We're bidding for a regional transport authority's framework to clean its station halls. They want a self-driving floor scrubber that washes and dries hard floors at night, and I expect about 2,000 a year. The tender scores price first, so parts and assembly have to stay under 4,000 euros. It also scores upkeep. One cleaner with no tools has to be able to fill it, empty it, swap the battery, and take out whatever scrubs the floor to rinse it.

It has to pass the ticket gates, so nothing over 560 mm wide, 560 long or 700 high. Two people lift it into a van, so 40 kg at most, dry with its battery. It should scrub a path of at least 400 mm, come within 30 mm of its own flank on one side, and cover 1,000 m² an hour on straight runs. Give it 10 litres of clean water, room for 10 litres of dirty, and 2.5 hours on a charge. The halls are joined by ramps of up to 7 degrees. It only has to drive those, not scrub them, but it must hold still on them if the power goes. It has to stop when its front touches something, and it needs an emergency stop to ISO 13850. It charges on the authority's docks, which give 29.2 V at 10 A through two contacts on the centreline, 236 and 266 mm above the floor.

We're a plastics and sheet-metal shop. We have no metal welder and no grinder, and final assembly is by hand with ordinary drivers. Keep that in mind when you choose how it goes together.

---

**1. What the halls ask of it**

Dry mass is at most 40 kg. The machine comes to about 37 kg, so 48 kg with water.
- A 7 degree ramp pulls with 48 × 9.81 × sin 7° = 57 N.
- At 0.8 m/s and 440 mm, the path is 0.8 × 0.44 × 3,600 = 1,267 m²/h, or 1,140 after 10 % overlap.
- At an average of 240 W, 2.5 hours takes 600 Wh.

**2. One roller, pushed to the right**

Two disc brushes for a 400 mm path are each at least 200 mm deep and need two drives. A transverse roller of 60 × 440 sits in a cassette only 90 mm deep, ahead of the wheels, with the squeegee on the same piece. The belt drive stands at the left end, so the roller reaches x = -228 on a flank at -252. That leaves 24 mm unscrubbed on the right and 40 mm on the left.

**3. Two tanks, one inside the other's arms**

One tank with a bag between clean and dirty water would save room, but a bag is hard to rinse. Stacked tanks need a shelf, and the dirty-water pipe has to pass the lower one. So the clean tank is a U that forms the rear of the body and slides out backward. The recovery tank stands in its middle and lifts out upward. The battery lies across the front and leaves to the right, like the cassette.

**4. Keeping grip at the foot of a ramp**

On the way up a ramp, water behind the wheels could tip a machine with castors only in front, so there are castors at both ends. They touch the floor 196 mm ahead of the wheels and 192 mm behind. At a ramp's foot, rigid wheels would hang 196 × 192 / 388 × sin 7° = 12 mm in the air. Each wheel therefore sits on a swing arm that drops 15 mm and rises 10.

- Spring: 3.36 N/mm × 46 mm = 155 N, at 72 mm from the pivot against the axle's 120. That gives 93 N on the floor, and the wheel's own weight brings it to about 120 N.
- Driving forward unloads the wheel, because the pivot is 50 mm above the floor. At a friction of 0.4, 120 / (1 + 0.4 × 50/120) = 103 N stays, and both wheels push 82 N against the 57 N needed.
- Motor: 5 N m / 0.07 m = 71 N per wheel, so grip is the limit.

The price aim decides the drive. A bought hub motor holds motor, bearings, encoder and a 4 N m spring-applied brake, where a gearmotor would need a separate wheel bearing and brake. The arms are 3 mm S355, laser-cut and bent, and one shape serves both sides.

**5. Pressing the brush without stalling it**

A self-locking actuator lifts the head 20 mm on two guide posts and presses it down through a spring. The spring gives 3.8 N/mm × 8 mm = 30 N, and about 3 kg of head makes 60 N. The actuator is rated at 100 N.

If bristles carried all of that at a friction of 0.4, the roller would need 60 × 0.4 × 0.03 = 0.72 N m. The 0.18 N m motor gives about 0.57 through its 12:40 belt. Two gauge wheels therefore meet the floor once the bristles are bent by 2 mm, and they take the rest.

The head carrier is one aluminium extrusion. Its section holds the cassette's grooves, the screw ports and the water gallery, so eight 1 mm jets are only drilled. The drive shaft ends in a cross pin that finds its slot from any angle, so the cassette needs no aiming.

**6. Lifting water off the floor**

A rubber lip ahead of the squeegee makes a narrow channel. Its 14 notches, 8 mm wide at the floor and 4.5 high, open about 480 mm², so 10 litres of air a second enters at 21 m/s. A 120 W wet-and-dry blower pulls up to 8 kPa. On the recovery tank's lower rear wall that is 0.008 × 203 × 255 = 414 N, so two welded props hold front and rear walls apart. A float shuts the air off when the tank is full. The exhaust leaves through a silencer and a box over the right vents, so damp air stays out of the head.

**7. Stopping**

The skirt floats on four rubber mounts and presses two switches at the front. Ears on the chassis end its give at about 2 mm beside the belt. The emergency stops are two latching red mushrooms on yellow collars. One is at the back of the head, the other on top at its front left corner, for someone in the machine's path. Either cuts the drive relay and closes the brakes, and turning it free starts nothing.

**8. Battery, cables and hoses**

A LiFePO4 pack with eight cells in series suits the dock's 29.2 V and holds 25.6 × 30 = 768 Wh. The power board and computer stand in the dry front. Wheel cables enter through the hollow axles, with slack for the arms. A suction hose of 24 mm bore links the moving head to the deck.

**9. How we make it**

- **Shells, deck, tanks:** injection moulded, mostly 3 mm walls with draft. Thermoformed covers need cheaper tools, but every boss would be bonded on by hand, which 2,000 a year and the price aim rule out. ABS for painted shells, PP where parts are welded into the wet recovery tank, glass-filled PP for the cassette.
- **Frame:** laser-cut 4 mm aluminium chassis, with 1.5 mm bent steel for tower and battery bay. With no metal welder, joints are screws, clinch nuts and standoffs.
- **Door and cover hinges, head carrier:** sawn extrusions, drilled in jigs.
- **Pivot pins, castor spacers, drive shaft:** turned. The shaft's bearing seats are m5, within 6 µm, and have to be ground outside. The guide posts are made from bought ground shafting, as we can't grind.
- **Foam seals:** die-cut.
- **Bought:** hub motors, castors, blower, pump, valve, actuator, lidars, cameras, screen, battery, bearings.

**10. Order of assembly**

1. Posts, lidar and swing arms with wheels go on the chassis.
2. The finished head hangs from below on its guide posts; then castors and skirt.
3. Base deck, body floor, actuator, tower, battery bay and electronics.
4. Front shell, door and clean tank, then the head's floor, shell, band, fan and top deck.
5. Recovery tank, lid, cassette and bay covers.

For service, the cassette comes out first, and the head's suction hose, water tube and motor cable come off. The head then drops out from below after the screws of its guide posts and stirrup.

**11. Check against the brief**

- Size: met, 504 wide × 500 long × 681 mm high. The deck is at 659, and the front mushroom stands on it. The strips have 60 mm of length to spare.
- Mass: met, 37.2 kg dry, which leaves 2.8 kg for the strips.
- Path: met, 440 mm. Flank: met on the right, 24 mm.
- 1,000 m²/h: met on straight runs, 1,140.
- Drying: not shown. The 10 litres of air a second have to be checked on the blower's curve.
- Clean water: missed. The tank holds about 10.7 litres, an estimate to be tested, but 13 mm × 680 cm² = 0.9 stay below its outlet. That leaves 9.8, so the outlet needs a dip pipe.
- Dirty water: met by calculation, to be tested. Up to the level sensor, the tank's lower part holds 6.65 litres and its upper part 4.15, less 0.56 for riser and props. So the sensor ends the work at about 10.2 litres; 7 mm lower would miss the 10, so its switching height has to be proved. It comes first so that the float, which shuts at about 11, is only the backstop. A tank 30 mm lower would end the work at about 9 litres.
- Run time: met by calculation, 768 / 240 = 3.2 h with a new pack. To last until 80 % of capacity, the usual end of life, it needs 600 / 0.8 = 750 Wh. A 24 Ah pack would be about 1.3 kg lighter, but its 614 Wh last 2.56 h only when new. The 40 cells of 6 Ah, 32 × 70 mm each, should fit the case in five rows of up to nine, which the pack's maker must confirm. Once aged, the pack is only 2 % above the 600 Wh, so that isn't shown yet: without the wheel motors, but with their brakes, the units' ratings already make 230 W. The 240 W has to be measured before it is ordered, and above 245 W the fan has to run slower. To be tested.
- Ramps: the pull is met by calculation at a friction of 0.4; a wet ramp is to be tested. At a 7 degree crest the arms reach their upper stop and the machine rocks over its wheels. The arms need 12 mm of rise, so the spring guides must give 2 more. To be tested.
- Holding without power: met by calculation. The brakes give 8 / 0.07 = 114 N, the tyres 82 N at the same friction, against 57 N. On a wet ramp it is to be tested.
- Touch stop: missed. It is fitted in the skirt only, and still to be tested there. The shell above it stands as far forward, so a flat wall may not press the switches. Shell and head need pressure-sensitive strips across their fronts that also stop the drive; how these cover every height and leave the studs and sensors free has to be worked out. Flanks and rear have no contact sensing. Braking from 0.8 m/s takes at least 48 × 0.8² / (2 × 114) = 0.13 m, which the strips' give or a lower speed has to cover.
- Emergency stop: colour, latching and restart follow ISO 13850; certification to be tested. The mushroom at the back is reached from behind only. At 562 mm it is also below the 600 that the standard advises, and has to move up. Someone in the machine's path can't get at it, so the second one stands at the front, in series with the first.
- Upkeep without tools: met for tanks, battery, cassette and roller. The clean tank has to be pulled out to be filled, and then weighs about 12 kg. The belt's cover is screwed shut on purpose.
- Dock: met, studs at 236 and 266 mm.
- Price: not costed, and the larger pack, the strips and the second mushroom add to it. It has to be priced against the 4,000 euros before the bid. The hub motors, the shared arm and hinge shapes, and the moulded-in bosses serve it.

Coarse litter has no tray and goes to the recovery tank or stays on the floor, so halls need a sweep first. Whether the authority does one is still to be asked.

I haven't drawn the strips, the dip pipe, the arms' added rise or the higher rear mushroom into the model that follows. The strips hold up its release for any trial.

design.py (build123d, millimetres) builds the pieces and their assembly, and ends with product, the parts list, where each made piece names the folder of its shop programs. Part 1 of 5:

FILE: design.py
"""Autonomous floor scrubber. It drives toward -y; its right side, with the battery door, is -x."""

import functools
import math
from collections import namedtuple

from build123d import *


# ---------------------------------------------------------------- sizes

X, Y, Z = Vector(1, 0, 0), Vector(0, 1, 0), Vector(0, 0, 1)
SIDES = (-1, 1)  # right, left
WALL, DRAFT = 3, 0.7  # of the mouldings
SQUEEZED = 0.7  # what is left of a foam seal's thickness
CLEAR = {3: 3.4, 4: 4.5, 5: 5.5, 6: 6.6, 10: 10.5, 2.9: 3.2, 3.9: 4.3}  # clearance holes
PILOT = {2.9: 2.3, 3.9: 3.1}  # holes for thread-forming screws
CLINCH_HOLE, STANDOFF_HOLE = {3: 4.2, 4: 5.4}, 4.2  # for self-clinching nuts and M3 standoffs

# Plan outlines: half width, front, rear, corner radii, radius of the bowed front
Plan = namedtuple("Plan", "half front rear front_r rear_r bow")
BASE = Plan(240, -250, 250, 125, 170, 1300)
HEAD = Plan(194, -204, 185, 96, 106, 1254)
FACE_ANGLE = 4.2  # so far to each side, the front is a true cone

# Levels above the floor
SKIRT_Z, SKIRT_TOP = 18, 164
CHASSIS_Z, CHASSIS_TOP = 103, 107
DECK_Z, PLATFORM_Z, WAIST_Z = 165, 195, 198
NECK_Z, HEAD_Z, BAND_Z = 439, 449, 466
RIM_Z, HEAD_TOP, TOP_Z = 634, 641, 659
SEAM_Y = 10  # where the front shell ends and the clean tank begins
TAPER = math.degrees(math.atan2(BASE.half - HEAD.half, NECK_Z - WAIST_Z))
FLARE = 1.3  # the head widens upward

# Skirt: it floats on four rubber mounts and is the bumper
SKIRT_WALL, SKIRT_DRAFT, SKIRT_FLANGE_Z = 3.5, 0.6, 155
MOUNT_D, MOUNT_H = 20, 30
MOUNTS = [(s * x, y) for x, y in ((173, -192), (169, 179)) for s in SIDES]
SKIRT_SLOT, SKIRT_SLOT_Z = (66, 8), 134
SKIRT_STOP, SKIRT_EAR, SKIRT_EAR_Y = 1.5, (8.5, 32), 16  # so far the chassis stands out on both sides of the roller's belt, to end the skirt's give
PULLEY_RECESS, PULLEY_RECESS_Z = (22, 1.5), 134  # width and depth in the wall, where the motor's pulley runs
BUMP_SWITCHES, BUMP_PITCH, BUMP_SLOT = [(s * 112, -222.5) for s in SIDES], 20, 3  # the slots set their gap to the skirt

# Tool bay covers
COVER_X, COVER_FRONT, COVER_REAR, COVER_Z = 251.5, -170, -46, 22
COVER_HEEL, COVER_PEAK, COVER_R, COVER_GAP = 70, 124, 45, 2
DISC_D, DISC_T, DISC_AT = 50, 1.5, (-128, 60)
COVER_AXIS, COVER_HINGE_Z, COVER_SWING, LEAF_T = (206, -183), (27, 61), 94.2, 3
COVER_RIM_X, COVER_SEAT_X, COVER_SCREWS = 237, 241.5, [(-141, z) for z in (35, 53)]
COVER_CATCH, COVER_MAGNET, STRIKE_X, STRIKE_Y, STRIKE_PITCH = (-54, 48), (8, 20, 4), 232.5, -25, 42

# Wheels, swing arms and castors
WHEEL_D, WHEEL_W, WHEEL_X, WHEEL_Y = 140, 44, 180, 20
AXLE_Z, AXLE_D, AXLE_FLATS = WHEEL_D / 2, 12, 10
ARM_X, ARM_W, ARM_T, ARM_DROP = 130, 44, 3, 20
ARM_RISE, ARM_FALL = 4.8, 7.2  # degrees: the wheel rises 10 and drops 15, which spans the foot of an 8 degree ramp
PIVOT_Y, PIVOT_Z, PIVOT_D, BUSH_D = 140, 50, 8, 10  # low and far back, so that the thrust hardly lifts the wheel
FORK_W, FORK_SCREWS = ARM_W + 2 * ARM_T + 2.8, (-4, 22)
PIVOT_GRIP = FORK_W + 0.5  # from the pin's head to its clip's groove
SPRING_Y, SPRING_D, SPRING_WIRE, SPRING_FREE, SPRING_COILS = 68, 28, 2.8, 116, 10  # 120 N under each wheel; the castors keep the rest
SPRING_Z = PIVOT_Z - ARM_DROP + ARM_T
SPOOL_D, SPOOL_NECK, SPOOL_HEAD, KEYHOLE = 20, 8, 16, 24
CASTORS = [(s * x, y) for x, y in ((135, -192), (80, 196)) for s in SIDES]
CASTOR_D, CASTOR_TRAIL, CASTOR_H, CASTOR_FOOT, CASTOR_WASHER = 50, 16, 66, 50, (10.5, 30, 2.5)

# Cleaning head
ROLLER_D, ROLLER_L, ROLLER_X, ROLLER_Y = 60, 440, -8, -112
ROLLER_Z, ROLLER_ENDS, CORE_D, CORE_BORE = ROLLER_D / 2, (ROLLER_X - ROLLER_L / 2, ROLLER_X + ROLLER_L / 2), 38, 34
HOOD_X, HOOD_Y, HOOD_Z, HOOD_WALL = (-233, 217.9), (-148, -64), (15, 68), 2.5
RAIL_X, RAIL_NOSE, LUG_Z = (-215, 205), 20, (71, 74)
KNOBS, KNOB_PITCH, BLADE_H, BLADE_T = 11, 42, 24, 2
WORK = 2  # at work the head stands so much lower, on its gauge wheels: bristles and blade are bent by it, and the lip meets the floor
BAFFLE_Y, BAFFLE_Z, CHEEK_Z = -77, 10, WORK + 3  # the suction channel
LIP_NOTCH, LIP_NOTCHES, LIP_PITCH = (8, 4.5), 14, 32  # 500 mm2: air, water and grit enter at 20 m/s
GAUGES_X, GAUGE_Y, GAUGE_D, GAUGE_W, GAUGE_T, GAUGE_SET = (-120, 120), -38, 30, 10, 2, 3  # the brackets' slots set their height
MOUTH, MOUTH_Z, HOSE_D, HOSE_BORE = (58, 24), 42, 28, 24
CARRIER_X, CARRIER_TOP, CARRIER_WEB, SPINE_W, SPINE_T = (-222, 218), 78, 3.5, 24, 5
PORTS_Y, PORT_Z = (ROLLER_Y - 32, ROLLER_Y + 32), 73.5
GALLERY_Y, GALLERY_Z, JETS, JET_PITCH, WATER_X = -153, 72, 8, 54, 64
NOZZLE_Y, NOZZLE_END, NOZZLE_SCREWS = -60.7, -26, [(s * 42, 65) for s in SIDES]
PLATE_T, PLATE_HALF, HOUSING_D, HOUSING_L, HOUSING_PCD = 3, 40, 29, 23, 22.5
BELT_PITCH, BELT_W, BELT_X, TEETH, BELT_CENTRES = 3, 9, 224, (12, 40), 72.3  # HTD 225-3M-9
MOTOR_Z, MOTOR_W, MOTOR_L, MOTOR_PITCH = ROLLER_Z + BELT_CENTRES, 42, 72, 31  # NEMA 17 face
DOG_X, DOG_D, DOG_PIN_X, SEAL_X, SEAL_W, SHAFT_END, SET_SCREW_X = 171, 12, 176, 195.5, 4, 240, 236.7
BEARINGS_X, BEARING = (201, 213), (8, 16, 5)  # 688-2RS, stainless
JOURNAL = BEARING[0] + 0.01  # m5
GUIDES_X, GUIDE_D, GUIDE_CLIP_Z, GUIDE_PCD, GUIDE_BUSH = (-95, 95), 10, 134, 29, (19, 29)  # LMH10UU
LIFT_Y, LIFT, PRESS, DROOP, HEADROOM = -118, 20, 8, 5, 22  # the actuator lifts 20 and presses 8; it parks at 0, where the cassette comes out
COLLAR_Z, PLUNGER_TOP, STIRRUP_T, STIRRUP_PITCH = (108, 111), 125, 2, 52
LOAD_SPRING_D, LOAD_SPRING_WIRE, LOAD_SPRING_FREE, LOAD_SPRING_COILS = 16, 1.6, 32, 5
ACTUATOR_PITCH, ACTUATOR_H = 37, 92

# What stands on the chassis
PLATE_POSTS = [(s * 40, -163) for s in SIDES]
WING_POSTS = [(s * 217, STRIKE_Y + STRIKE_PITCH / 2) for s in SIDES]
TOWER_POSTS = [(s * 96, y) for y in (36, 114) for s in SIDES]
TANK_POSTS = [(s * 118, 186) for s in SIDES]
SLEEVED_POSTS, SLEEVE = PLATE_POSTS + WING_POSTS + TOWER_POSTS, (8, 11, 1)  # shank, flange and its thickness: the screws clamp steel, not the deck
POSTS = SLEEVED_POSTS + TANK_POSTS
LIDAR_Y, LIDAR_W, LIDAR_H, LIDAR_PITCH = -205, 50, 85, 40
PUMP_AT, PUMP_PITCH, VALVE_AT, VALVE_PITCH = (76, -3), 44, (18, -62), 34
DRIVER_AT, DRIVER_SIZE, DRIVER_PITCH, DRIVER_PORTS = (-72, -40), (100, 62, 30), (84, 72), (-68, -52)
CABLE_WINDOWS, CABLE_WINDOW, COLLAR_T = [(s * 42, -137) for s in SIDES], (28, 32), 1.6
SUCTION_Y, COUPLING_X, COUPLING_Z, COUPLING_PITCH, DOWNPIPE_Y, FUNNEL_D = 105, 140, 213, 30, -3, 16

# Front shell and battery door
SHELL_WALL, REBATE = 3.5, 1.8
NOSE_TIP, NOSE_ROOT_Z, NOSE_TOP_Z, NOSE_HALF, NOSE_FOOT = (-238, 398), 379, 433, 36, 88
TOF_WINDOW = (64, 11)
SONAR, SONAR_FRONT_Z, SONAR_HEAD_Z, SONAR_Y = (52, 27), 359, 488, 54
STUDS_Z, STUD_D, STUD_SHANK = (236, 266), 11, 7
DOOR_FRONT, DOOR_SPAN, DOOR_R, DOOR_GAP = 113, (5, 222), 8, 0.8  # along the sloping wall
DOORWAY = ((2, 109), (11, 216))
DOOR_AXIS, DOOR_ARMS, DOOR_ARM_H, DOOR_SWING = (128, -12), (65, 165), 29.4, 101
DOOR_SEAT, DOOR_SCREWS, DOOR_MAGNET, FINGER_NOTCH = -9, [(u, v) for v in DOOR_ARMS for u in (81, 93)], (9, 150), (92, 130)
SHELL_SCREWS = [(s * x, y) for x, y in ((182, -30), (149, -171)) for s in SIDES]

# Battery, its bay and the electronics
SHEET = 1.5
BATTERY_X, BATTERY_Y, BATTERY_Z = (-178, 150), (-98.5, -14.5), (213, 383)
BAY_X, BAY_Y, BAY_TOP, BAY_END = (-180, 163), (-100.5, -12.5), 391, 166.5
BAY_FEET = [(s * x, y) for x, y in ((120, -111), (85, -2)) for s in SIDES]
BAY_SCREWS = [(x, -22) for x in (-150, 0, 135)]
BAY_STOP_GAP, BAY_STOP_W, BAY_STOP_Z = 0.5, 14, (216, 380)  # the battery meets this flange so far past its seat in the socket
RUNNERS_Y, RUNNER_X, RUNNER_SCREWS_X, BOLT_X, RUNNER_RAMP = (-30, -82), (-207, 150), (-160, 110), -186, 30
SOCKET_Z, SOCKET_PITCH = 350, 44
NECK_SPACERS = [(s * 40, -93) for s in SIDES]
COMPUTER_AT, COMPUTER_SIZE, COMPUTER_PITCH = (-74, 300), (104, 110, 38), (84, 122)
BOARD_AT, BOARD_SIZE, BOARD_PITCH, BOARD_T, STANDOFF = (92, 305), (140, 150), (130, 140), 1.6, 8
BOARD_R, CLEAR_BOARD = 3, 3.2
BOARD_HOLES = [(s * BOARD_PITCH[0] / 2, t * BOARD_PITCH[1] / 2) for t in (-1, 0, 1) for s in SIDES] + [(-12, s * 52) for s in SIDES]
PLUGS = {  # on the power board
    "battery": (46, 45), "charge": (20, 44), "wheels": (46, -42), "roller": (22, -64), "fan": (14, -28), "pump": (-9, -64), "valve": (2, -64), "lift": (-58, 12),
    "computer": (-58, 30), "wheel link": (-21, -64), "right bumper": (-54, -64), "left bumper": (-45, -64), "clean level": (-34.5, -64), "front sonar": (-58, 46),
    "right sonar": (-50, 64), "left sonar": (-37, 64), "rear sonar": (-24, 64), "dirty level": (-11, 64), "stop": (3, 64)}

# Tower and clean tank
TOWER_HALF, TOWER_REAR, TOWER_R, WING_TOP = 110, 140, 3, 435
TOWER_SCREWS = [(s * 122, y) for y in (40, 110) for s in SIDES]
TANK_Z, TANK_TOP, TANK_STEP_Y, TANK_GAP = 182, 437, 48, 0.6
GRIP_ANGLE, GRIP_Z, GRIP_PLATE, GRIP_DEPTH, GRIP_BELOW = 25, 411, (70, 48), 22, 50
GRIP_SCREWS = [(s * 26, v) for v in (-12, 12) for s in SIDES]
CATCH_Y, CATCH_W, CATCH_Z, LATCH_ROOT, LATCH_W = 173, 60, 426, 143, 30
TEETH_X, TOOTH_T, TOOTH_Y, TOOTH_TOP = (-5, 0, 5), 2.2, (159, 169), 442  # the latch's tongue drops over them
FILLER_AT, FILLER_WELL, FILLER_Z, FILLER_D, OUTLET_D = (153, 47), 54, 418, 36, 14
TANK_SPOTS, SPOT_D = [(s * 146, 110) for s in SIDES], 13
APRON_T, WELD_LAND = 2, (2.5, 5)  # the bottom laps the wall's foot between these offsets

# Head
HEAD_SCREWS = [(s * x, y) for x, y in ((179, 103), (60, 173)) for s in SIDES]
HEAD_POSTS = [(s * x, y) for x, y in ((146, -34), (156, 118)) for s in SIDES]
NECK_WINDOWS, NECK_WINDOW = [(s * 80, -135) for s in SIDES], (44, 22)
VENT, VENT_Y, VENTS_Z = (40, 4), 56, (566.5, 575, 583.5)
STOP_PLATE, STOP_PLATE_R, STOP_Z, STOP_PROUD, STOP_GAP = (72, 50), 10, 562, 1, 0.6
STOP_WALL, STOP_FLANGE, STOP_RIB, STOP_RIB_PITCH = 2, 6, 1.8, 30
MUSHROOM_D, STOP_COLLAR, STOP_TRAVEL, STOP_TWIST = 30, (43, 0.5), 4.5, 45  # emergency stop to ISO 13850: red on yellow, it latches until it is turned
STOP_THREAD, STOP_HOLE, STOP_KEY = 16, 16.2, (1.7, 9.8)  # IEC 60947-5-1 hole D16, with its key recess
FRONT_STOP = (145, -110)  # the second mushroom stands on the top deck, in reach of someone ahead
CAMERA_Z, CAMERA_NOTCH = 624, 11
RIM_OUT, RIM_R, TOP_IN = 7.7, 17, 15
TUB_Z, LID_AXIS, LID_NOSE, LID_GAP, LID_SWING = 642, (-51, 652), 7, 1.34, 100
KNUCKLE_X, KNUCKLE_GAP, LID_PIN_D, LID_NOTCH = 105, 5.8, 4, (96, 6)
SCREEN_Y, SCREEN_WINDOW, SCREEN_SIZE = -130, (156, 92), (165, 104, 10)  # 7 inch panel
SCREEN_GASKET = (SCREEN_WINDOW, 3, 3, 3)  # opening, its corner radius, width, thickness
SCREEN_Z = TOP_Z - WALL - SQUEEZED * SCREEN_GASKET[3]
SCREEN_SCREWS = [(s * 90, SCREEN_Y + v) for v in (-25, 25) for s in SIDES]
FAN_Z, FAN_D, FAN_L, FAN_Y, FAN_PCD = 556, 96, 68, -48, 66
EXHAUST_X, EXHAUST_Z, ELBOW, ELBOW_R, EXHAUST_Y = -171, FAN_Z - 20, (25, 32), 30, (30, 82)  # from the silencer to the right vents
SPEAKER_Z = 560
DUCT_HALF, DUCT_FLANGE, DUCT_Z, DUCT_SCREWS = 38, 48, (508, 636), [(s * 43.5, z) for z in (515, 629) for s in SIDES]
EYE_Y, EYE_Z, EYE_SCREWS = -148, 545, [(s * 22, -133) for s in SIDES]  # 3D lidar

# Recovery tank
BIN_Z, BIN_STEP, BIN_TOP, BIN_WALL = 202, 457, 646, 3
BIN_LOWER, BIN_UPPER = (104.5, -6, 134.5), (132, -14, 144)  # half width, front, rear
BIN_Y, BIN_FLANGE, BIN_R, WELL_GAP = sum(BIN_UPPER[1:]) / 2, 8, 18, 3
BIN_EARS, FINGER_WELLS, FINGER_DEPTH = (300, 64), (336, 76), 24  # across both, and along each
AIR_PORT, AIR_PORT_Z = (60, 14), 618
SPOUT_Y, SPOUT_SLOPE, SEAT_WAY = -25, 30, 1.8  # its mouth looks down: the tank meets both its seals together, so far above its seat
BIN_RIBS_Z, BIN_RIB = (300, 385), (168, 8, 1.5)  # across the rear wall: length, width, height
FLOAT_Y, FLOAT_D, FLOAT_SEAT, FLOAT_LIFT, CAGE_D, HOOD_FLOOR = 22, 36, 26, 30, 42, 604  # it shuts at 11 litres
PROPS_X, PROP_T = (-46, 46), 3
LEVEL_X, LEVEL_Z, LEVEL_D = 40, 570, 26  # it ends the work at 10 litres
RISER, RISER_WALL, RISER_TOP = (56, 20), 2, 622


def lean(height, angle=DRAFT):
    return abs(height) * math.tan(math.radians(angle))


def body_plan(z):
    """The tapered body's outline at height z."""
    t = max(z - WAIST_Z, 0) / (NECK_Z - WAIST_Z)
    return Plan(*(a + (b - a) * t for a, b in zip(BASE, HEAD)))


def head_plan(z):
    return grown(HEAD, (z - HEAD_Z) * lean(1, FLARE))


def grown(plan, out):
    return Plan(plan.half + out, plan.front - out, plan.rear + out, plan.front_r + out, plan.rear_r + out, plan.bow + out)


def seam(z):
    """The seam between shell and tank leans with the tank's draft."""
    return SEAM_Y + (z - WAIST_Z) * lean(1, 0.55)


def polar(r, angle, centre=(0, 0)):
    return centre[0] + r * math.cos(math.radians(angle)), centre[1] + r * math.sin(math.radians(angle))


def about(middle, size):
    return middle - size / 2, middle + size / 2


def grid(centre, pitch):
    return [(x, y) for y in about(centre[1], pitch[1]) for x in about(centre[0], pitch[0])]


def facing(at, way, x_dir=None):
    """The place at a point, with its z along way."""
    way = Vector(way)
    return Location(Plane(at, x_dir=x_dir or (Y if abs(way.X) > 0.9 else X), z_dir=way))


def on_front(z):
    return facing((0, body_plan(z).front, z), (0, *polar(1, 180 - TAPER)))


def on_side(side):
    return facing((side * BASE.half, 0, WAIST_Z), (side * polar(1, TAPER)[0], 0, polar(1, TAPER)[1]), Y * side)


def on_head(way, across, z):
    plan = head_plan(z)
    at = (way.X * plan.half, across, z) if way.X else (across, plan.rear, z)
    return facing(at, way - Z * lean(1, FLARE), Z.cross(way))


def on_grip(side):
    plan, (u, v) = body_plan(GRIP_Z), polar(1, GRIP_ANGLE)
    x, y = polar(plan.rear_r, GRIP_ANGLE, (plan.half - plan.rear_r, plan.rear - plan.rear_r))
    return facing((side * x, y, GRIP_Z), (side * u, v, 0.2), (-v, side * u, 0))


DOOR = on_side(-1)
NOSE_ROOT = (body_plan(NOSE_ROOT_Z).front, NOSE_ROOT_Z)
CHIN = facing((0, *((a + b) / 2 for a, b in zip(NOSE_TIP, NOSE_ROOT))), (0, NOSE_ROOT[1] - NOSE_TIP[1], NOSE_TIP[0] - NOSE_ROOT[0]))
SONARS = [on_front(SONAR_FRONT_Z), *(on_head(X * s, SONAR_Y, SONAR_HEAD_Z) for s in SIDES), on_head(Y, 0, SONAR_HEAD_Z)]
STOP = on_head(Y, 0, STOP_Z)
STOP_SEATS = [STOP * Pos(Z=STOP_PROUD + STOP_COLLAR[1]), Pos(*FRONT_STOP, TOP_Z + STOP_COLLAR[1])]
STANDOFF_Y = BAY_Y[0] + SHEET - STANDOFF
BOARD = facing((BOARD_AT[0], STANDOFF_Y, BOARD_AT[1]), -Y)
DOOR_HINGE = DOOR * Pos(DOOR_AXIS[0], sum(DOOR_ARMS) / 2, DOOR_AXIS[1]) * Rot(90, 0, 0)
CUT = Mode.SUBTRACT

# ---------------------------------------------------------------- features


def rounded_wire(points):
    """A closed wire through (x, y) or (x, y, corner radius)."""
    corners = []
    for before, here, after in zip(points[-1:] + points[:-1], points, points[1:] + points[:1]):
        p, r = Vector(*here[:2]), here[2] if len(here) > 2 else 0
        a, b = ((Vector(*q[:2]) - p).normalized() for q in (before, after))
        half = math.radians(a.get_angle(b)) / 2
        corners.append([p + a * (r / math.tan(half)), p + (a + b).normalized() * (r / math.sin(half) - r), p + b * (r / math.tan(half))] if r else [p])
    edges = []
    for here, after in zip(corners, corners[1:] + corners[:1]):
        edges += [Edge.make_three_point_arc(*here)] if len(here) > 1 else []
        edges += [Edge.make_line(here[-1], after[0])] if (after[0] - here[-1]).length > 1e-6 else []
    return Wire(edges)


def outline(plan, z=0, out=0):
    half, front, rear, front_r, rear_r, bow = grown(plan, out)
    turn = math.degrees(math.asin((half - front_r) / (bow - front_r)))
    nose, tail = polar(bow - front_r, turn - 90, (0, front + bow)), (half - rear_r, rear - rear_r)
    bowed = [polar(bow, a - 90, (0, front + bow)) for a in (FACE_ANGLE, (FACE_ANGLE + turn) / 2, turn)]
    flank = [bowed, [polar(front_r, a, nose) for a in (turn - 90, -45, 0)], [(half, nose[1]), (half, tail[1])], [polar(rear_r, a, tail) for a in (0, 45, 90)]]
    other = [[(-x, y) for x, y in run[::-1]] for run in flank[::-1]]
    runs = [[other[-1][-1], (0, front), flank[0][0]], *flank, [flank[-1][-1], other[0][0]], *other]
    return Wire([(Edge.make_three_point_arc if len(run) > 2 else Edge.make_line)(*((x, y, z) for x, y in run)) for run in runs])


class Profile(BaseSketchObject):
    """A polygon with rounded corners."""

    def __init__(self, *points, mode=Mode.ADD):
        face = Face(rounded_wire(list(points)))
        super().__init__(face if face.normal_at().Z > 0 else -face, 0, None, mode)


class Strip(Profile):
    """The section of a bent sheet. The points lie on one of its faces, and the metal to their left."""

    def __init__(self, *points, t=SHEET, r=None, mode=Mode.ADD):
        points, r = [Vector(*p) for p in points], r or t
        ways = [(b - a).normalized() for a, b in zip(points, points[1:])]
        near, far = [], []
        for p, a, b in zip(points, ways[:1] + ways, ways + ways[-1:]):
            q, turn = p + Z.cross(a + b) * (t / (1 + a.dot(b))), a.cross(b).Z
            radii = (0, 0) if abs(turn) < 1e-6 else (r + t, r) if turn > 0 else (r, r + t)
            near.append((p.X, p.Y, radii[0]))
            far.append((q.X, q.Y, radii[1]))
        super().__init__(*near, *far[::-1], mode=mode)


class Loft(BasePartObject):
    """A ruled solid through (z, points) sections."""

    def __init__(self, *sections, mode=Mode.ADD):
        super().__init__(Solid.make_loft([Pos(Z=z) * rounded_wire(points) for z, points in sections], ruled=True), mode=mode)


class Block(Loft):
    """A block between limits, with corner radius r; its draft narrows it toward the second z."""

    def __init__(self, xs, ys, zs, r=0, draft=0, mode=Mode.ADD):
        (x0, x1), (y0, y1) = sorted(xs), sorted(ys)
        ring = lambda e: [(x, y, r and max(r - e, 0.3)) for x, y in ((x0 + e, y0 + e), (x1 - e, y0 + e), (x1 - e, y1 - e), (x0 + e, y1 - e))]
        super().__init__((zs[0], ring(0)), (zs[1], ring(math.copysign(lean(zs[1] - zs[0], abs(draft)), draft))), mode=mode)


class Pad(Block):
    """A block about the origin; round-ended if no radius is given."""

    def __init__(self, size, zs, r=None, draft=0, out=0, mode=Mode.ADD):
        w, h = size[0] + 2 * out, size[1] + 2 * out
        super().__init__(about(0, w), about(0, h), zs, min(w, h) / 2 if r is None else r and r + out, draft, mode)


class Peg(BasePartObject):
    """A round boss or hole between two heights; its draft narrows it toward the second."""

    def __init__(self, d, zs, draft=0, mode=Mode.ADD):
        length = abs(zs[1] - zs[0])
        plane = Plane((0, 0, zs[0]), x_dir=X, z_dir=Z * (zs[1] - zs[0]))
        super().__init__(Solid.make_cone(d / 2, d / 2 - lean(length, draft), length, plane) if draft else Solid.make_cylinder(d / 2, length, plane), mode=mode)


class Drum(BasePartObject):
    """A solid through (z, offset) sections of a plan outline."""

    def __init__(self, plan, *rows, mode=Mode.ADD):
        super().__init__(Solid.make_loft([outline(plan(z) if callable(plan) else plan, z, out) for z, out in rows], ruled=True), mode=mode)


class Turned(BasePartObject):
    """A profile of (diameter, z) revolved about z."""

    def __init__(self, *points, mode=Mode.ADD):
        section = Plane.XZ * Face(rounded_wire([(p[0] / 2, *p[1:]) for p in points]))
        super().__init__(Solid.revolve(section, 360, Axis.Z), mode=mode)


class Hexagon(BasePartObject):
    def __init__(self, flats, zs, mode=Mode.ADD):
        corners = [polar(flats / math.sqrt(3), 60 * k) for k in range(6)]
        super().__init__(Solid.extrude(Pos(Z=zs[0]) * Face(rounded_wire(corners)), Z * (zs[1] - zs[0])), mode=mode)


def screw_bosses(places, zs, screw, depth):
    """Drafted bosses from a wall at the first height to a seat at the second, with pilot holes from the seat."""
    with Locations(*places):
        Peg(2.4 * screw + 2 * lean(zs[1] - zs[0]), zs, DRAFT)
        Peg(PILOT[screw] + lean(depth), (zs[1], zs[1] - math.copysign(depth, zs[1] - zs[0])), DRAFT, mode=CUT)


def holes(places, d, zs):
    with Locations(*places):
        Peg(d, zs, mode=CUT)


def behind_seam(gap=0, mode=Mode.ADD):
    """All that lies behind the seam."""
    return Loft(*((z, [(-400, seam(z) + gap), (400, seam(z) + gap), (400, 400), (-400, 400)]) for z in (100, 700)), mode=mode)


piece = functools.cache

# ---------------------------------------------------------------- base: chassis, wheels, skirt, deck

DRIVER_SCREWS = grid(DRIVER_AT, DRIVER_PITCH)
PUMP_SCREWS = [(PUMP_AT[0], y) for y in about(PUMP_AT[1], PUMP_PITCH)]
VALVE_SCREWS = [(x, VALVE_AT[1]) for x in about(VALVE_AT[0], VALVE_PITCH)]
GUIDE_SCREWS = [(x, y) for x in GUIDES_X for y in about(ROLLER_Y, GUIDE_PCD)]
BUMP_SCREWS = [(x, y) for middle, y in BUMP_SWITCHES for x in about(middle, BUMP_PITCH)]
LIDAR_SCREWS = grid((0, LIDAR_Y), (LIDAR_PITCH, LIDAR_PITCH))
PIVOT_SCREWS = [(s * ARM_X, PIVOT_Y + y) for s in SIDES for y in FORK_SCREWS]
SPOOLS = [(s * ARM_X, SPRING_Y) for s in SIDES]
HINGE_POSTS = [(s * COVER_AXIS[0], COVER_AXIS[1]) for s in SIDES]
STRIKE_SCREWS = [(x, y - STRIKE_PITCH) for x, y in WING_POSTS]
WHEEL_GROMMETS = [(DRIVER_PORTS[0], WHEEL_Y), (32, WHEEL_Y)]
CHASSIS_GROMMETS = [*WHEEL_GROMMETS, (WATER_X, GALLERY_Y)]
CHASSIS_GROMMET, FLOOR_GROMMET, ARM_GROMMET = (14, 20, CHASSIS_TOP - CHASSIS_Z), (8, 12, WAIST_Z - PLATFORM_Z), (7, AXLE_D + 0.2, ARM_T)  # bore, groove, wall


@piece
def make_chassis():
    with BuildPart() as chassis:
        with BuildSketch(Plane.XY.offset(CHASSIS_Z)):
            add(Face(outline(BASE, 0, SKIRT_STOP - 8)))
            with Locations((BASE.half, ROLLER_Y)):  # the skirt meets these ears before it meets the motor's pulley
                Rectangle(60, 2 * (PLATE_HALF + 15), mode=Mode.INTERSECT)
            add(Face(outline(BASE, 0, -8)))
            with Locations(*((s * WHEEL_X, WHEEL_Y) for s in SIDES)):
                RectangleRounded(WHEEL_W + 10, WHEEL_D - 2, 6, mode=CUT)
            with Locations((BASE.half, ROLLER_Y)):  # the roller motor rises through this notch
                RectangleRounded(2 * (BASE.half - CARRIER_X[1] + MOTOR_L + 16), MOTOR_W + 12, 6, mode=CUT)
                RectangleRounded(2 * (BASE.half - CARRIER_X[1] + 6), 2 * PLATE_HALF + 6, 4, mode=CUT)
            with Locations((BASE.half + SKIRT_STOP - 8, ROLLER_Y + SKIRT_EAR_Y)):  # the rear ear reaches past the drive plate, close to the belt
                RectangleRounded(*SKIRT_EAR, 1, align=(Align.MAX, Align.MIN))
            with Locations((0, LIFT_Y)):
                RectangleRounded(STIRRUP_PITCH + 24, 32, 4, mode=CUT)
            with Locations((0, SUCTION_Y - 22)):
                SlotOverall(90, HOSE_D + 12, rotation=90, mode=CUT)
            with Locations(*CHASSIS_GROMMETS):
                Circle(CHASSIS_GROMMET[1] / 2, mode=CUT)
            for places, d in (([(x, ROLLER_Y) for x in GUIDES_X], GUIDE_BUSH[0] + 0.2), (CASTORS, CLEAR[10]), (MOUNTS, CLEAR[6]),
                              (POSTS + PIVOT_SCREWS + SPOOLS + HINGE_POSTS, CLEAR[5]), (LIDAR_SCREWS, CLEAR[4]),
                              (DRIVER_SCREWS + PUMP_SCREWS + VALVE_SCREWS + GUIDE_SCREWS + STRIKE_SCREWS, 4)):
                with Locations(*places):
                    Circle(d / 2, mode=CUT)
            with Locations(*BUMP_SCREWS):
                SlotCenterToCenter(BUMP_SLOT, CLEAR[3], rotation=90, mode=CUT)
        extrude(amount=CHASSIS_TOP - CHASSIS_Z)
    return chassis.part


@piece
def make_swing_arm():
    """About its pivot. Both legs take the axle's flats, so one arm serves either side."""
    half, axle, high, seat = ARM_W / 2, WHEEL_Y - PIVOT_Y, AXLE_Z - PIVOT_Z, SPRING_Y - PIVOT_Y
    with BuildPart() as arm:
        with BuildSketch(Plane.XZ):
            Strip((-half, 50), (-half, -ARM_DROP), (half, -ARM_DROP), (half, 50), t=ARM_T, r=1.5 * ARM_T)
        extrude(amount=200, both=True)
        with BuildSketch(Plane.YZ):
            Profile((14, -40), (14, 12, 11), (seat, 12, 30), (axle + 12, high + 15, 12), (axle - 15, high + 15, 12), (axle - 15, -40))
            Circle(BUSH_D / 2, mode=CUT)
        extrude(amount=ARM_W, both=True, mode=Mode.INTERSECT)
        with BuildSketch(Plane.YZ):
            with Locations((axle, high)):
                Circle(AXLE_D / 2 + 0.1)
                Rectangle(AXLE_FLATS + 0.2, 20, mode=Mode.INTERSECT)
        extrude(amount=ARM_W, both=True, mode=CUT)
        with Locations((0, seat + KEYHOLE / 2 - 2)):  # the spring guide's head goes in through the keyhole
            Pad((SPOOL_NECK + 1.5, KEYHOLE + SPOOL_NECK + 5.5), (-ARM_DROP, ARM_T - ARM_DROP), mode=CUT)
        holes([(0, seat + KEYHOLE)], SPOOL_HEAD + 1, (-ARM_DROP, ARM_T - ARM_DROP))
    return arm.part


@piece
def make_pivot_fork():
    half, top = FORK_W / 2, CHASSIS_Z - PIVOT_Z
    front, rear = FORK_SCREWS[0] - 10, FORK_SCREWS[1] + 10
    with BuildPart() as fork:
        with BuildSketch(Plane.XZ):
            Strip((half, -20), (half, top), (-half, top), (-half, -20), t=ARM_T)
        extrude(amount=50, both=True)
        with BuildSketch(Plane.YZ):
            Profile((front, top + 5), (front, -10, 9), (10, -10, 9), (rear, top - 20), (rear, top + 5))
            Circle(PIVOT_D / 2, mode=CUT)
        extrude(amount=FORK_W, both=True, mode=Mode.INTERSECT)
        holes([(0, y) for y in FORK_SCREWS], CLEAR[5], (top - 5, top))
    return fork.part


def clip_groove(d, groove, z, width):
    """Profile points of an E-clip's groove, DIN 6799."""
    return [(d, z), (groove, z), (groove, z + width), (d, z + width)]


PIVOT_PIN = [(0, -2), (11.4, -2), (12, -1.7), (12, 0), (PIVOT_D - 0.06, 0), *clip_groove(PIVOT_D - 0.06, 6, PIVOT_GRIP, 0.8),
             (PIVOT_D - 0.06, PIVOT_GRIP + 2.3), (PIVOT_D - 1.06, PIVOT_GRIP + 2.8), (0, PIVOT_GRIP + 2.8)]


@piece
def make_pivot_pin():
    with BuildPart() as pin:
        Turned(*PIVOT_PIN)
    return pin.part


def tapped_hole(thread, z, way, depth):
    """A blind tapped hole with its drilled run-out, from the face at z."""
    core = {3: 2.5, 4: 3.3, 5: 4.2}[thread]
    Turned((0, z), (thread, z), (thread, z + way * depth), (core, z + way * depth), (core, z + way * (depth + 3)), (0, z + way * (depth + 3 + 0.3 * core)), mode=CUT)


def arm_web(ahead, below, angle):
    """How far under the chassis a face of the arm's web lies, so far ahead of the pivot, with the arm swung down by angle."""
    return round(CHASSIS_Z - PIVOT_Z + math.copysign(lean(ahead, abs(angle)), angle) + below / polar(1, angle)[0], 2)


SPOOL_STOPS = (arm_web(PIVOT_Y - SPRING_Y + SPOOL_D / 2, ARM_DROP - ARM_T, -ARM_RISE), arm_web(PIVOT_Y - SPRING_Y + SPOOL_HEAD / 2, ARM_DROP, ARM_FALL))
SPOOL = [(0, 0), (SPOOL_D - 1, 0), (SPOOL_D, 0.5), (SPOOL_D, SPOOL_STOPS[0]), (SPOOL_NECK, SPOOL_STOPS[0]), (SPOOL_NECK, SPOOL_STOPS[1]),
         (SPOOL_HEAD, SPOOL_STOPS[1]), (SPOOL_HEAD, SPOOL_STOPS[1] + 2.5), (SPOOL_HEAD - 1, SPOOL_STOPS[1] + 3), (0, SPOOL_STOPS[1] + 3)]
TAP_DEPTH = 10


@piece
def make_spring_guide():
    """Its two shoulders end the arm's travel."""
    with BuildPart() as guide:
        Turned(*SPOOL)
        tapped_hole(5, 0, 1, TAP_DEPTH)
    return guide.part


@piece
def make_tube(d, wall, length):
    with BuildPart() as tube:
        with BuildSketch():
            Circle(d / 2)
            Circle(d / 2 - wall, mode=CUT)
        extrude(amount=length)
    return tube.part


SPACER_H = CHASSIS_Z - CASTOR_H
CASTOR_SPACER = [(CLEAR[10], 0), (23, 0), (24, 0.5), (24, 14), (CASTOR_FOOT, SPACER_H - 4), (CASTOR_FOOT, SPACER_H), (CLEAR[10], SPACER_H)]
WHEEL_SPRING = (SPRING_D, SPRING_WIRE, CHASSIS_Z - SPRING_Z)


@piece
def make_castor_spacer():
    """Its wide foot spreads a knock on the castor over the chassis."""
    with BuildPart() as spacer:
        Turned(*CASTOR_SPACER)
    return spacer.part


def make_wheel_spring():
    return make_tube(*WHEEL_SPRING)


def cover_profile(out=0, z=COVER_Z):
    """The side view of a bay cover, as (y, z)."""
    return [(COVER_REAR + out + lean(COVER_HEEL - z, 1), z), (COVER_REAR + out, COVER_HEEL + 0.65 * out, 5 + out),
            (COVER_FRONT - out + 1, COVER_PEAK + 1.55 * out, COVER_R + out), (COVER_FRONT - out + 1 - lean(COVER_PEAK - z, 1), z)]


def bay_openings(mode=Mode.ADD):
    with BuildPart() as openings:
        with Locations(Plane.YZ):
            for side in SIDES:
                Loft(*((side * x, cover_profile(COVER_GAP, 0)) for x in (200, 270)))
    return openings.part


def skirt_slot():
    return facing((0, BASE.rear, SKIRT_SLOT_Z), Y) * Pad(SKIRT_SLOT, (60, -8), draft=DRAFT, out=0.7, mode=Mode.PRIVATE)


@piece
def make_skirt():
    narrow = lambda z: -lean(z - SKIRT_Z, SKIRT_DRAFT)
    flange_top, seat = SKIRT_FLANGE_Z + WALL, CHASSIS_TOP + MOUNT_H
    with BuildPart() as skirt:
        Drum(BASE, (SKIRT_Z, 0), (SKIRT_TOP, narrow(SKIRT_TOP)))
        fillet(skirt.edges().group_by(Axis.Z)[-1], 2.4)
        Drum(BASE, *((z, narrow(z) - SKIRT_WALL) for z in (SKIRT_Z - 1, SKIRT_FLANGE_Z)), mode=CUT)
        Drum(BASE, (flange_top, narrow(flange_top) - SKIRT_WALL), (SKIRT_TOP + 1, narrow(flange_top) - SKIRT_WALL + 0.3), mode=CUT)
        Drum(BASE, (SKIRT_FLANGE_Z - 1, -15), (SKIRT_TOP, -15), mode=CUT)
        with Locations(*MOUNTS):
            Peg(48, (SKIRT_FLANGE_Z, flange_top))
            Peg(22, (SKIRT_FLANGE_Z, seat), 3)
            Peg(16.2, (flange_top, seat + WALL), 3, mode=CUT)
            Peg(CLEAR[6], (seat, seat + WALL), mode=CUT)
        add([bay_openings(), skirt_slot()], mode=CUT)
        width, depth = PULLEY_RECESS
        with Locations((BASE.half - SKIRT_WALL, ROLLER_Y)):  # the recess is open below, and its sides and top run out at 1 in 3
            ring = lambda x, half: [(x, -half), (x, half), (x - 2 * depth, half + 6 * depth), (x - 2 * depth, -half - 6 * depth)]
            Loft(*((z, ring(narrow(z) + deep, width / 2 + narrow(z) - narrow(PULLEY_RECESS_Z)))
                   for z, deep in ((COVER_HEEL, depth), (PULLEY_RECESS_Z, depth), (PULLEY_RECESS_Z + 6 * depth, -depth))), mode=CUT)
    return skirt.part


def deck_hump(inset=0, z=DECK_Z - WALL):
    """The raised part of the deck: the tanks' platform, the wider block across its front, and the tongue behind the lidar."""
    zs, front, slope = (z, PLATFORM_Z - inset), -20 + inset, 1.5
    step = lean(z - DECK_Z + WALL, slope) * (1 if z > DECK_Z - WALL else -1)
    with BuildPart() as hump:
        Drum(BASE, (zs[0], -14 - inset - step), (zs[1], -14 - inset - step - lean(zs[1] - z, slope)))
        Block((-300, 300), (SEAM_Y, 300), (z - 1, PLATFORM_Z + 1), mode=Mode.INTERSECT)
        Block(about(0, 2 * (BASE.half - 9 - inset - step)), (front + step, TANK_STEP_Y - 2 - inset - step), zs, 8 - inset, slope)
        Block(about(0, 2 * (62 - inset - step)), (-173 + inset + step, 0), zs, 12 - inset, slope)
    return hump.part


BIN_RAILS_X, DECK_RIBS_X = (-66, 66), (-170, -52, 52, 170)
SPIGOT_Z, PORT_SEAL = PLATFORM_Z - 28, (46, 10, 6)
PORT_SEAT = BIN_Z + SEAT_WAY - PORT_SEAL[2]


@piece
def make_base_deck():
    under = PLATFORM_Z - WALL
    with BuildPart() as deck:
        Drum(BASE, (DECK_Z - WALL, -8), (DECK_Z, -8))
        add(deck_hump())
        add(deck_hump(WALL, DECK_Z - WALL - 1), mode=CUT)
        for x in DECK_RIBS_X:
            Block(about(x, 2), (0, 222 if abs(x) < 100 else 196), (under, under - 12), draft=DRAFT)
        for x in BIN_RAILS_X:
            Block(about(x, 2.4), (20, 125), (PLATFORM_Z, BIN_Z), draft=DRAFT)
        with Locations((0, SUCTION_Y)):
            Peg(PORT_SEAL[0] + 2 * WALL, (PLATFORM_Z, PORT_SEAT), 3)
            Peg(PORT_SEAL[0], (under, PORT_SEAT - WALL), 3, mode=CUT)
            Peg(HOSE_D + 1.7, (PORT_SEAT - WALL, SPIGOT_Z), DRAFT)
            Peg(HOSE_BORE + 0.8, (PORT_SEAT, SPIGOT_Z), DRAFT, mode=CUT)
        with Locations((0, LIDAR_Y)):
            Pad((78, LIDAR_W + 8), (DECK_Z - WALL, DECK_Z), 10, mode=CUT)
        with Locations(*CABLE_WINDOWS):  # their collars keep the cables off the body floor's edges
            Pad(CABLE_WINDOW, (PLATFORM_Z, WAIST_Z + 2), 8, DRAFT, COLLAR_T)
            Pad(CABLE_WINDOW, (PLATFORM_Z, WAIST_Z + 2), 8, -DRAFT, mode=CUT)
            Pad(CABLE_WINDOW, (under, PLATFORM_Z), 8, mode=CUT)
        holes(SLEEVED_POSTS, SLEEVE[0] + 0.2, (under, PLATFORM_Z))
        holes(SLEEVED_POSTS, SLEEVE[1] + 0.6, (under, under + SLEEVE[2]))
        holes([(0, LIFT_Y)], 18, (under, PLATFORM_Z))
        holes([(x, LIFT_Y) for x in about(0, ACTUATOR_PITCH)] + BAY_FEET[2:], 9, (under, PLATFORM_Z))
        holes([(COUPLING_X, DOWNPIPE_Y)], FLOOR_GROMMET[1] + 6, (under, PLATFORM_Z))
    return deck.part


def cover_body(side, inset=0, z=COVER_Z):
    """The outer body of a bay cover, or the room inside it."""
    face, back = COVER_X - inset, 220
    with BuildPart() as body:
        with Locations(Plane.YZ):
            Loft((side * back, cover_profile(-inset, z)), (side * face, cover_profile(-inset - lean(face - back, 1.5), z + 0.5)))
        if not inset:
            face_edges = body.faces().sort_by(Axis.X)[-1 if side > 0 else 0].edges()
            chamfer(face_edges.filter_by(lambda e: e.center().Z > z + 1), 2.2)
    return body.part


def cover_back(side):
    """What lies behind a cover's rim, which follows the skirt's corner."""
    line = [(0, 100), (COVER_RIM_X, 100), (COVER_RIM_X, -135), (COVER_RIM_X - 10, -175), (COVER_RIM_X - 10, -300), (0, -300)]
    return Loft(*((z, [(side * x, y) for x, y in line]) for z in (-100, 250)), mode=Mode.PRIVATE)


def bay_cover(side):
    inner, sideways = side * (COVER_X - WALL), Plane.YZ
    with BuildPart() as cover:
        add(cover_body(side))
        add([cover_body(side, WALL, COVER_Z - 5), cover_back(side)], mode=CUT)
        with Locations(sideways):
            screw_bosses(COVER_SCREWS, (inner, side * COVER_SEAT_X), 2.9, 7)
            Block(about(COVER_AXIS[1] + 25, 2), COVER_HINGE_Z, (inner, side * COVER_SEAT_X), draft=DRAFT)  # the hinge's heel bears on this rib
            with Locations(DISC_AT):
                Peg(DISC_D + 0.4, (side * COVER_X, side * (COVER_X - 1)), mode=CUT)
            if side > 0:  # this cover guards the belt, and is screwed shut
                screw_bosses([COVER_CATCH], (inner, STRIKE_X), 2.9, 15)
            else:  # this one has a magnet, and a rib that keeps the cassette in
                Block(about(ROLLER_Y, 2), (COVER_Z + 2, 66), (inner, inner + 3))
                with Locations(COVER_CATCH):
                    Pad(COVER_MAGNET, (inner, -STRIKE_X - 0.3), 0.4, DRAFT, 1.8)
                    Pad(COVER_MAGNET, (-STRIKE_X, inner), 0, DRAFT, -0.7, mode=CUT)
                    Pad(COVER_MAGNET, (-STRIKE_X, -STRIKE_X - COVER_MAGNET[2]), 0, out=0.1, mode=CUT)
    return cover.part


@piece
def make_right_cover():
    return bay_cover(-1)


@piece
def make_left_cover():
    return bay_cover(1)


@piece
def make_disc():
    with BuildPart() as disc:
        with BuildSketch():
            Circle(DISC_D / 2)
        extrude(amount=DISC_T)
    return disc.part


def gooseneck(radii, angles, eye):
    """A cranked hinge arm about the origin: an arc between two angles, and a spoke at the first."""
    (inner, outer), (first, last) = radii, angles
    with BuildSketch() as arm:
        Circle(outer)
        Circle(inner, mode=CUT)
        Profile((0, 0), *(polar(2 * outer, a) for a in (first, (first + last) / 2, last)), mode=Mode.INTERSECT)
        with Locations(polar((inner + outer) / 4, first)):
            SlotCenterToCenter((inner + outer) / 2, outer - inner, rotation=first)
        Circle(eye)
        fillet(arm.vertices().sort_by_distance((*polar(inner, first + math.copysign(8, last - first)), 0))[0], 0.6)
    return arm.sketch


HINGE_POST_D, COVER_HINGE_H = 8, COVER_HINGE_Z[1] - COVER_HINGE_Z[0]
COVER_LEAF_HOLES = [(y - COVER_AXIS[1], z - sum(COVER_HINGE_Z) / 2) for y, z in COVER_SCREWS]
COVER_LEAF_X = COVER_AXIS[0] - COVER_SEAT_X


def cover_hinge_section():
    back, crank = COVER_LEAF_X + LEAF_T, (polar(26, 112), polar(32, 112))
    with BuildSketch() as section:
        add(gooseneck((26, 32), (46, 112), 7))
        Profile((COVER_LEAF_X, 23, 1), (-12.1, 23), *crank, (back, crank[1][1], 3), (back, 49, 1), (COVER_LEAF_X, 49, 1))
        Circle(HINGE_POST_D / 2 + 0.15, mode=CUT)
    return section.sketch


@piece
def make_cover_hinge():
    """About its axis, for the right cover; turned over, it serves the left."""
    with BuildPart() as hinge:
        extrude(cover_hinge_section(), COVER_HINGE_H / 2, both=True)
        with Locations(Plane.YZ):
            holes(COVER_LEAF_HOLES, CLEAR[2.9], (COVER_LEAF_X, COVER_LEAF_X + LEAF_T))
    return hinge.part


HINGE_STOPS = (CHASSIS_Z - COVER_HINGE_Z[1] - 0.5, CHASSIS_Z - COVER_HINGE_Z[0])
HINGE_POST = [(0, 0), (12.4, 0), (13, 0.3), (13, HINGE_STOPS[0]), (HINGE_POST_D - 0.05, HINGE_STOPS[0]), *clip_groove(HINGE_POST_D - 0.05, 6, HINGE_STOPS[1], 0.8),
              (HINGE_POST_D - 0.05, HINGE_STOPS[1] + 2.5), (HINGE_POST_D - 1.05, HINGE_STOPS[1] + 3), (0, HINGE_STOPS[1] + 3)]


@piece
def make_hinge_post():
    with BuildPart() as post:
        Turned(*HINGE_POST)
        tapped_hole(5, 0, 1, TAP_DEPTH)
    return post.part


@piece
def make_cover_strike():
    """The right cover's magnet shuts against it; the left cover is screwed to it."""
    with BuildPart() as strike:
        with BuildSketch(Plane.XZ):
            Strip((STRIKE_X, COVER_CATCH[1] - 12), (STRIKE_X, CHASSIS_Z), (WING_POSTS[1][0] - 8, CHASSIS_Z))
        extrude(amount=STRIKE_PITCH / 2 + 12, both=True)
        holes([(WING_POSTS[1][0], y) for y in about(0, STRIKE_PITCH)], CLEAR[5], (CHASSIS_Z - 2, CHASSIS_Z))
        with Locations(Plane.YZ):
            holes([(COVER_CATCH[0] - STRIKE_Y, COVER_CATCH[1])], CLEAR[2.9], (STRIKE_X - SHEET, STRIKE_X))
    return strike.part

# ---------------------------------------------------------------- cleaning head


def hood_body(inset=0, z=HOOD_Z[0]):
    (front, rear), top = HOOD_Y, HOOD_Z[1] - inset
    wide = lambda height: inset + (height - HOOD_Z[0]) * lean(1, 1)
    with BuildPart() as body:
        with BuildSketch(Plane.YZ):
            Profile((front + wide(z), z), (rear - wide(z), z), (rear - wide(58), 58 - 0.7 * inset, 4 - inset), (ROLLER_Y + 18 - 0.2 * inset, top),
                    (ROLLER_Y - 18 + 0.5 * inset, top), (front + wide(46), 46 - 0.4 * inset, 12 - inset))
        extrude(amount=300, both=True)
        Block((HOOD_X[0] + wide(z), HOOD_X[1] - wide(z)), (-200, 0), (z, top + 1), draft=1, mode=Mode.INTERSECT)
        ramp = lambda e: [(HOOD_X[1] - 11 - e, rear + 2.5 - 0.6 * e), (HOOD_X[1] + 5.5 - e, rear - 5 - 0.6 * e), (HOOD_X[1] + 9, rear + 9)]
        Loft(*((height, ramp(wide(height))) for height in (z, top + 1)), mode=CUT)  # the lead-in for the nozzle's gasket
    return body.part


def hood_notches():
    """Open below, so that the roller drops out: one for the drive, one for the idler's thumb screw."""
    with BuildPart() as notches:
        with Locations(Plane.YZ):
            for xs, r in (((HOOD_X[1] - 6, HOOD_X[1] + 9), HOUSING_D / 2 + 1), ((HOOD_X[0] - 9, HOOD_X[0] + 6), 2.8)):
                Loft(*((x, [(ROLLER_Y - r - 0.8, 0), (ROLLER_Y + r + 0.8, 0), (ROLLER_Y + r, ROLLER_Z + r, r - 0.1), (ROLLER_Y - r, ROLLER_Z + r, r - 0.1)]) for x in xs))
    return notches.part


def hood_mouth():
    return facing((0, HOOD_Y[1], MOUTH_Z), Y) * Pad(MOUTH, (60, -5), 6, DRAFT, -2, mode=Mode.PRIVATE)


KNOBS_X = [ROLLER_X + (k - (KNOBS - 1) / 2) * KNOB_PITCH for k in range(KNOBS)]
KNOB_Z, KNOB_HOLE = (HOOD_Z[0], HOOD_Z[0] + 3), (4.2, 3.2)


@piece
def make_cassette_hood():
    rear, roof = HOOD_Y[1], HOOD_Z[1]
    with BuildPart() as hood:
        add(hood_body())
        add(hood_body(HOOD_WALL, HOOD_Z[0] - 5), mode=CUT)
        # the baffle and two cheeks make a narrow suction channel along the squeegee
        for end, side in zip(HOOD_X, SIDES):
            Block((end - side * 0.1, end - side * (HOOD_WALL - 0.1)), (BAFFLE_Y - 2, rear - HOOD_WALL - 0.2), (HOOD_Z[0], CHEEK_Z), draft=DRAFT)
        Loft(*((z, [(x, BAFFLE_Y + s * t / 2) for x, s in ((x0, -1), (x1, -1), (x1, 1), (x0, 1))])
               for z, t, x0, x1 in ((BAFFLE_Z, 1.5, HOOD_X[0] + 2, HOOD_X[1] - 2), (61, 2.5, HOOD_X[0] + 1.8, HOOD_X[1] - 1.8))))
        for s in SIDES:  # two rails, with tapered noses that find the carrier's grooves
            ring = lambda e: [(x, ROLLER_Y + s * y) for x, y in ((RAIL_X[0] + e, 14.4 + e), (RAIL_X[1] - e, 14.4 + e), (RAIL_X[1] - e, 15.6 - e), (RAIL_X[1] - RAIL_NOSE, 17 - e), (RAIL_X[0] + e, 17 - e))]
            Loft((roof, ring(0)), (LUG_Z[0] + 1.6, ring(lean(4.6))))
            with Locations(Plane.YZ):
                Loft(*((x, [(ROLLER_Y + s * y, z) for y, z in ((14.5, low - 0.05), (out, low + 0.05), (out, high), (14.6, high))])
                       for x, out, low, high in ((RAIL_X[0] + 1, 24.4, *LUG_Z), (RAIL_X[1] - RAIL_NOSE, 24.4, *LUG_Z), (RAIL_X[1] - 1, 19.5, LUG_Z[0] + 1.4, LUG_Z[1] - 0.6))))
        with Locations(*((x, rear) for x in KNOBS_X)):
            Block((-2, 2), (-1, BLADE_T + 0.2), KNOB_Z)
            Block((-2.8, 2.8), (BLADE_T + 0.2, BLADE_T + 3.8), KNOB_Z, 0.7)
        add([hood_notches(), hood_mouth()], mode=CUT)
    return hood.part


@piece
def make_squeegee_blade():
    with BuildPart() as blade:
        with BuildSketch():
            RectangleRounded(ROLLER_L, BLADE_H, 1, align=(Align.CENTER, Align.MIN))
            with Locations((0, sum(KNOB_Z) / 2)), GridLocations(KNOB_PITCH, 0, KNOBS, 1):
                Rectangle(*KNOB_HOLE, mode=CUT)
        extrude(amount=BLADE_T)
    return blade.part


LIP_X = (HOOD_X[0] + HOOD_WALL + 0.5, HOOD_X[1] - HOOD_WALL - 0.4)


def lip_section():
    """As (y, z): two jaws that grip the baffle's edge, and a fin that reaches the floor."""
    top = BAFFLE_Z + 7
    half = [(0.9, WORK), (1, BAFFLE_Z - 3), (2.1, BAFFLE_Z - 1.5), (2.25, top), (1, top), (0.63, top - 1), (0.55, BAFFLE_Z)]
    with BuildSketch() as section:
        Profile(*((BAFFLE_Y + y, z) for y, z in half), *((BAFFLE_Y - y, z) for y, z in half[::-1]))
    return section.sketch


@piece
def make_suction_lip():
    with BuildPart() as lip:
        extrude(Plane.YZ.offset(LIP_X[0]) * lip_section(), LIP_X[1] - LIP_X[0])
        Block(LIP_X, about(BAFFLE_Y, 20), (BAFFLE_Z + 7, WORK), draft=DRAFT, mode=Mode.INTERSECT)
        with Locations((sum(LIP_X) / 2, BAFFLE_Y)), GridLocations(LIP_PITCH, 0, LIP_NOTCHES, 1):
            Pad((LIP_NOTCH[0], 6), (WORK, WORK + LIP_NOTCH[1]), 0, 5, mode=CUT)
    return lip.part


CAP_D, CAP_FLANGE, CAP_KEY, CAP_LIP = CORE_BORE, 1.5, (4, 3), 1


def roller_cap(length):
    """A cup that is keyed and welded into the roller's core; z runs inward from the core's end."""
    Turned((0, -CAP_FLANGE), (CORE_D, -CAP_FLANGE), (CORE_D - 0.06, 0), (CAP_D, 0), (CAP_D, 3), (CAP_D - 2 * lean(length - 3, 0.8), length), (0, length))
    with PolarLocations(CORE_BORE / 2 + 0.6, 2):
        Pad((2.4, CAP_KEY[0]), (0, CAP_KEY[1]), 0, 1)


@piece
def make_drive_cap():
    """Two pairs of helical ramps meet in points, so that the dog's pin finds its slot from any angle."""
    end = ROLLER_ENDS[1]
    floor, hub, slot = end - DOG_X + 2, end - SEAL_X + 2.5, end - DOG_PIN_X - 2
    sector = lambda a: [(0, 0.5), *(polar(11.5, 90 + a * k) for k in (-1, -0.5, 0, 0.5, 1))]
    with BuildPart() as cap:
        roller_cap(floor + 2)
        Peg(HOUSING_D + 1.5, (-CAP_FLANGE, floor), 0.55, mode=CUT)
        Peg(DOG_D + 5.4, (floor, hub), DRAFT)
        Turned((0, hub), (DOG_D + 1.8, hub), (DOG_D + 0.7, hub + 1.2), (DOG_D + 0.15, floor), (0, floor), mode=CUT)
        with PolarLocations(0, 2):
            Loft(*((hub + (slot - hub) * k / 4, sector(87 - 19 * k)) for k in range(5)), mode=CUT)
        Pad((3.3, 22), (hub, slot + 5), 0, 0.55, 0.1, mode=CUT)
    return cap.part


@piece
def make_idler_cap():
    """Moulded round its bearing, with a lip over each face of the outer ring."""
    near, far, lip = CAP_LIP - CAP_FLANGE, CAP_LIP - CAP_FLANGE + BEARING[2], BEARING[1] - 1.6
    with BuildPart() as cap:
        roller_cap(14)
        Peg(CORE_BORE - 4, (14, 0.5), DRAFT, mode=CUT)
        Peg(BEARING[1] + 4.4, (0.5, far + 1.5), DRAFT)
        Peg(lip, (-CAP_FLANGE, far + 1.5), mode=CUT)
        Peg(BEARING[1], (near, far), mode=CUT)
    return cap.part


IDLER_X = HOOD_X[0] + HOOD_WALL + 0.35
IDLER_COLLAR = ROLLER_ENDS[0] - CAP_FLANGE + CAP_LIP - IDLER_X
IDLER = [(5, 0), (10.4, 0), (10.4, IDLER_COLLAR), (JOURNAL, IDLER_COLLAR), (JOURNAL, 9.5), (BEARING[0] - 1, 10), (5, 10)]


@piece
def make_idler_stub():
    with BuildPart() as stub:
        Turned(*IDLER)
    return stub.part


JETS_X = [ROLLER_X + (k - (JETS - 1) / 2) * JET_PITCH for k in range(JETS)]
STIRRUP_SCREWS = [(x, LIFT_Y) for x in about(0, STIRRUP_PITCH)]
GAUGE_Z, GAUGE_SCREW_Z, GAUGE_PITCH = WORK + GAUGE_D / 2, 67, (12, 24)
GAUGE_SCREWS = [(x + u, GAUGE_SCREW_Z) for x in GAUGES_X for u in GAUGE_PITCH]
GALLERY_D, JET_D, PLUG_DEPTH, PORT_DEPTH, SEAT_D = 4.2, 1, 8, 12, 10


def carrier_section():
    """As (y, z): two grooves for the cassette's rails, a spine, two screw ports, the water gallery, and a lip for the nozzle."""
    top, web, rail = CARRIER_TOP, CARRIER_TOP - CARRIER_WEB, LUG_Z[0]
    hook = [(SPINE_W / 2, top - SPINE_T), (SPINE_W / 2 + 1, web), (25, web), (25, rail), (18, rail), (18, rail - 2.4), (36.5, rail - 2.4)]
    with BuildSketch() as section:
        Profile((GALLERY_Y - 5, top, 1), (GALLERY_Y - 5, GALLERY_Z - 4.5, 2), (GALLERY_Y + 4, GALLERY_Z - 4.5),
                *((ROLLER_Y - y, z) for y, z in hook[::-1]), *((ROLLER_Y + y, z) for y, z in hook), (ROLLER_Y + 36.5, web, 1),
                (NOZZLE_Y - 3, web, 1), (NOZZLE_Y - 3, 60), (NOZZLE_Y, 60), (NOZZLE_Y, top, 1))
        with Locations(*((y, PORT_Z) for y in PORTS_Y)):
            Circle(3.3 / 2, mode=CUT)
        with Locations((GALLERY_Y, GALLERY_Z)):
            Circle(GALLERY_D / 2, mode=CUT)
    return section.sketch


@piece
def make_head_carrier():
    spine = (CARRIER_TOP - SPINE_T, CARRIER_TOP)
    with BuildPart() as carrier:
        extrude(Plane.YZ.offset(CARRIER_X[0]) * carrier_section(), CARRIER_X[1] - CARRIER_X[0])
        holes([(x, ROLLER_Y) for x in GUIDES_X], CLEAR[5], spine)
        holes(STIRRUP_SCREWS, CLEAR[4], spine)
        holes([(0, LIFT_Y)], SEAT_D, spine)  # the way to the plunger's screw; its plug then centres the load spring
        holes([(WATER_X, GALLERY_Y)], 5, (GALLERY_Z + 1, CARRIER_TOP))
        holes([(x, GALLERY_Y) for x in JETS_X], JET_D, (GALLERY_Z - 5, GALLERY_Z))
        with Locations(Plane.XZ):
            holes(NOZZLE_SCREWS, CLEAR[2.9], (-NOZZLE_Y, 3 - NOZZLE_Y))
            holes(GAUGE_SCREWS, 3, (-NOZZLE_Y, 3 - NOZZLE_Y))
        with Locations(Plane.YZ):
            holes([(y, PORT_Z) for y in PORTS_Y], 4, (CARRIER_X[1] - PORT_DEPTH, CARRIER_X[1]))
            for end, way in zip(CARRIER_X, (1, -1)):
                holes([(GALLERY_Y, GALLERY_Z)], 5, (end, end + way * PLUG_DEPTH))
    return carrier.part
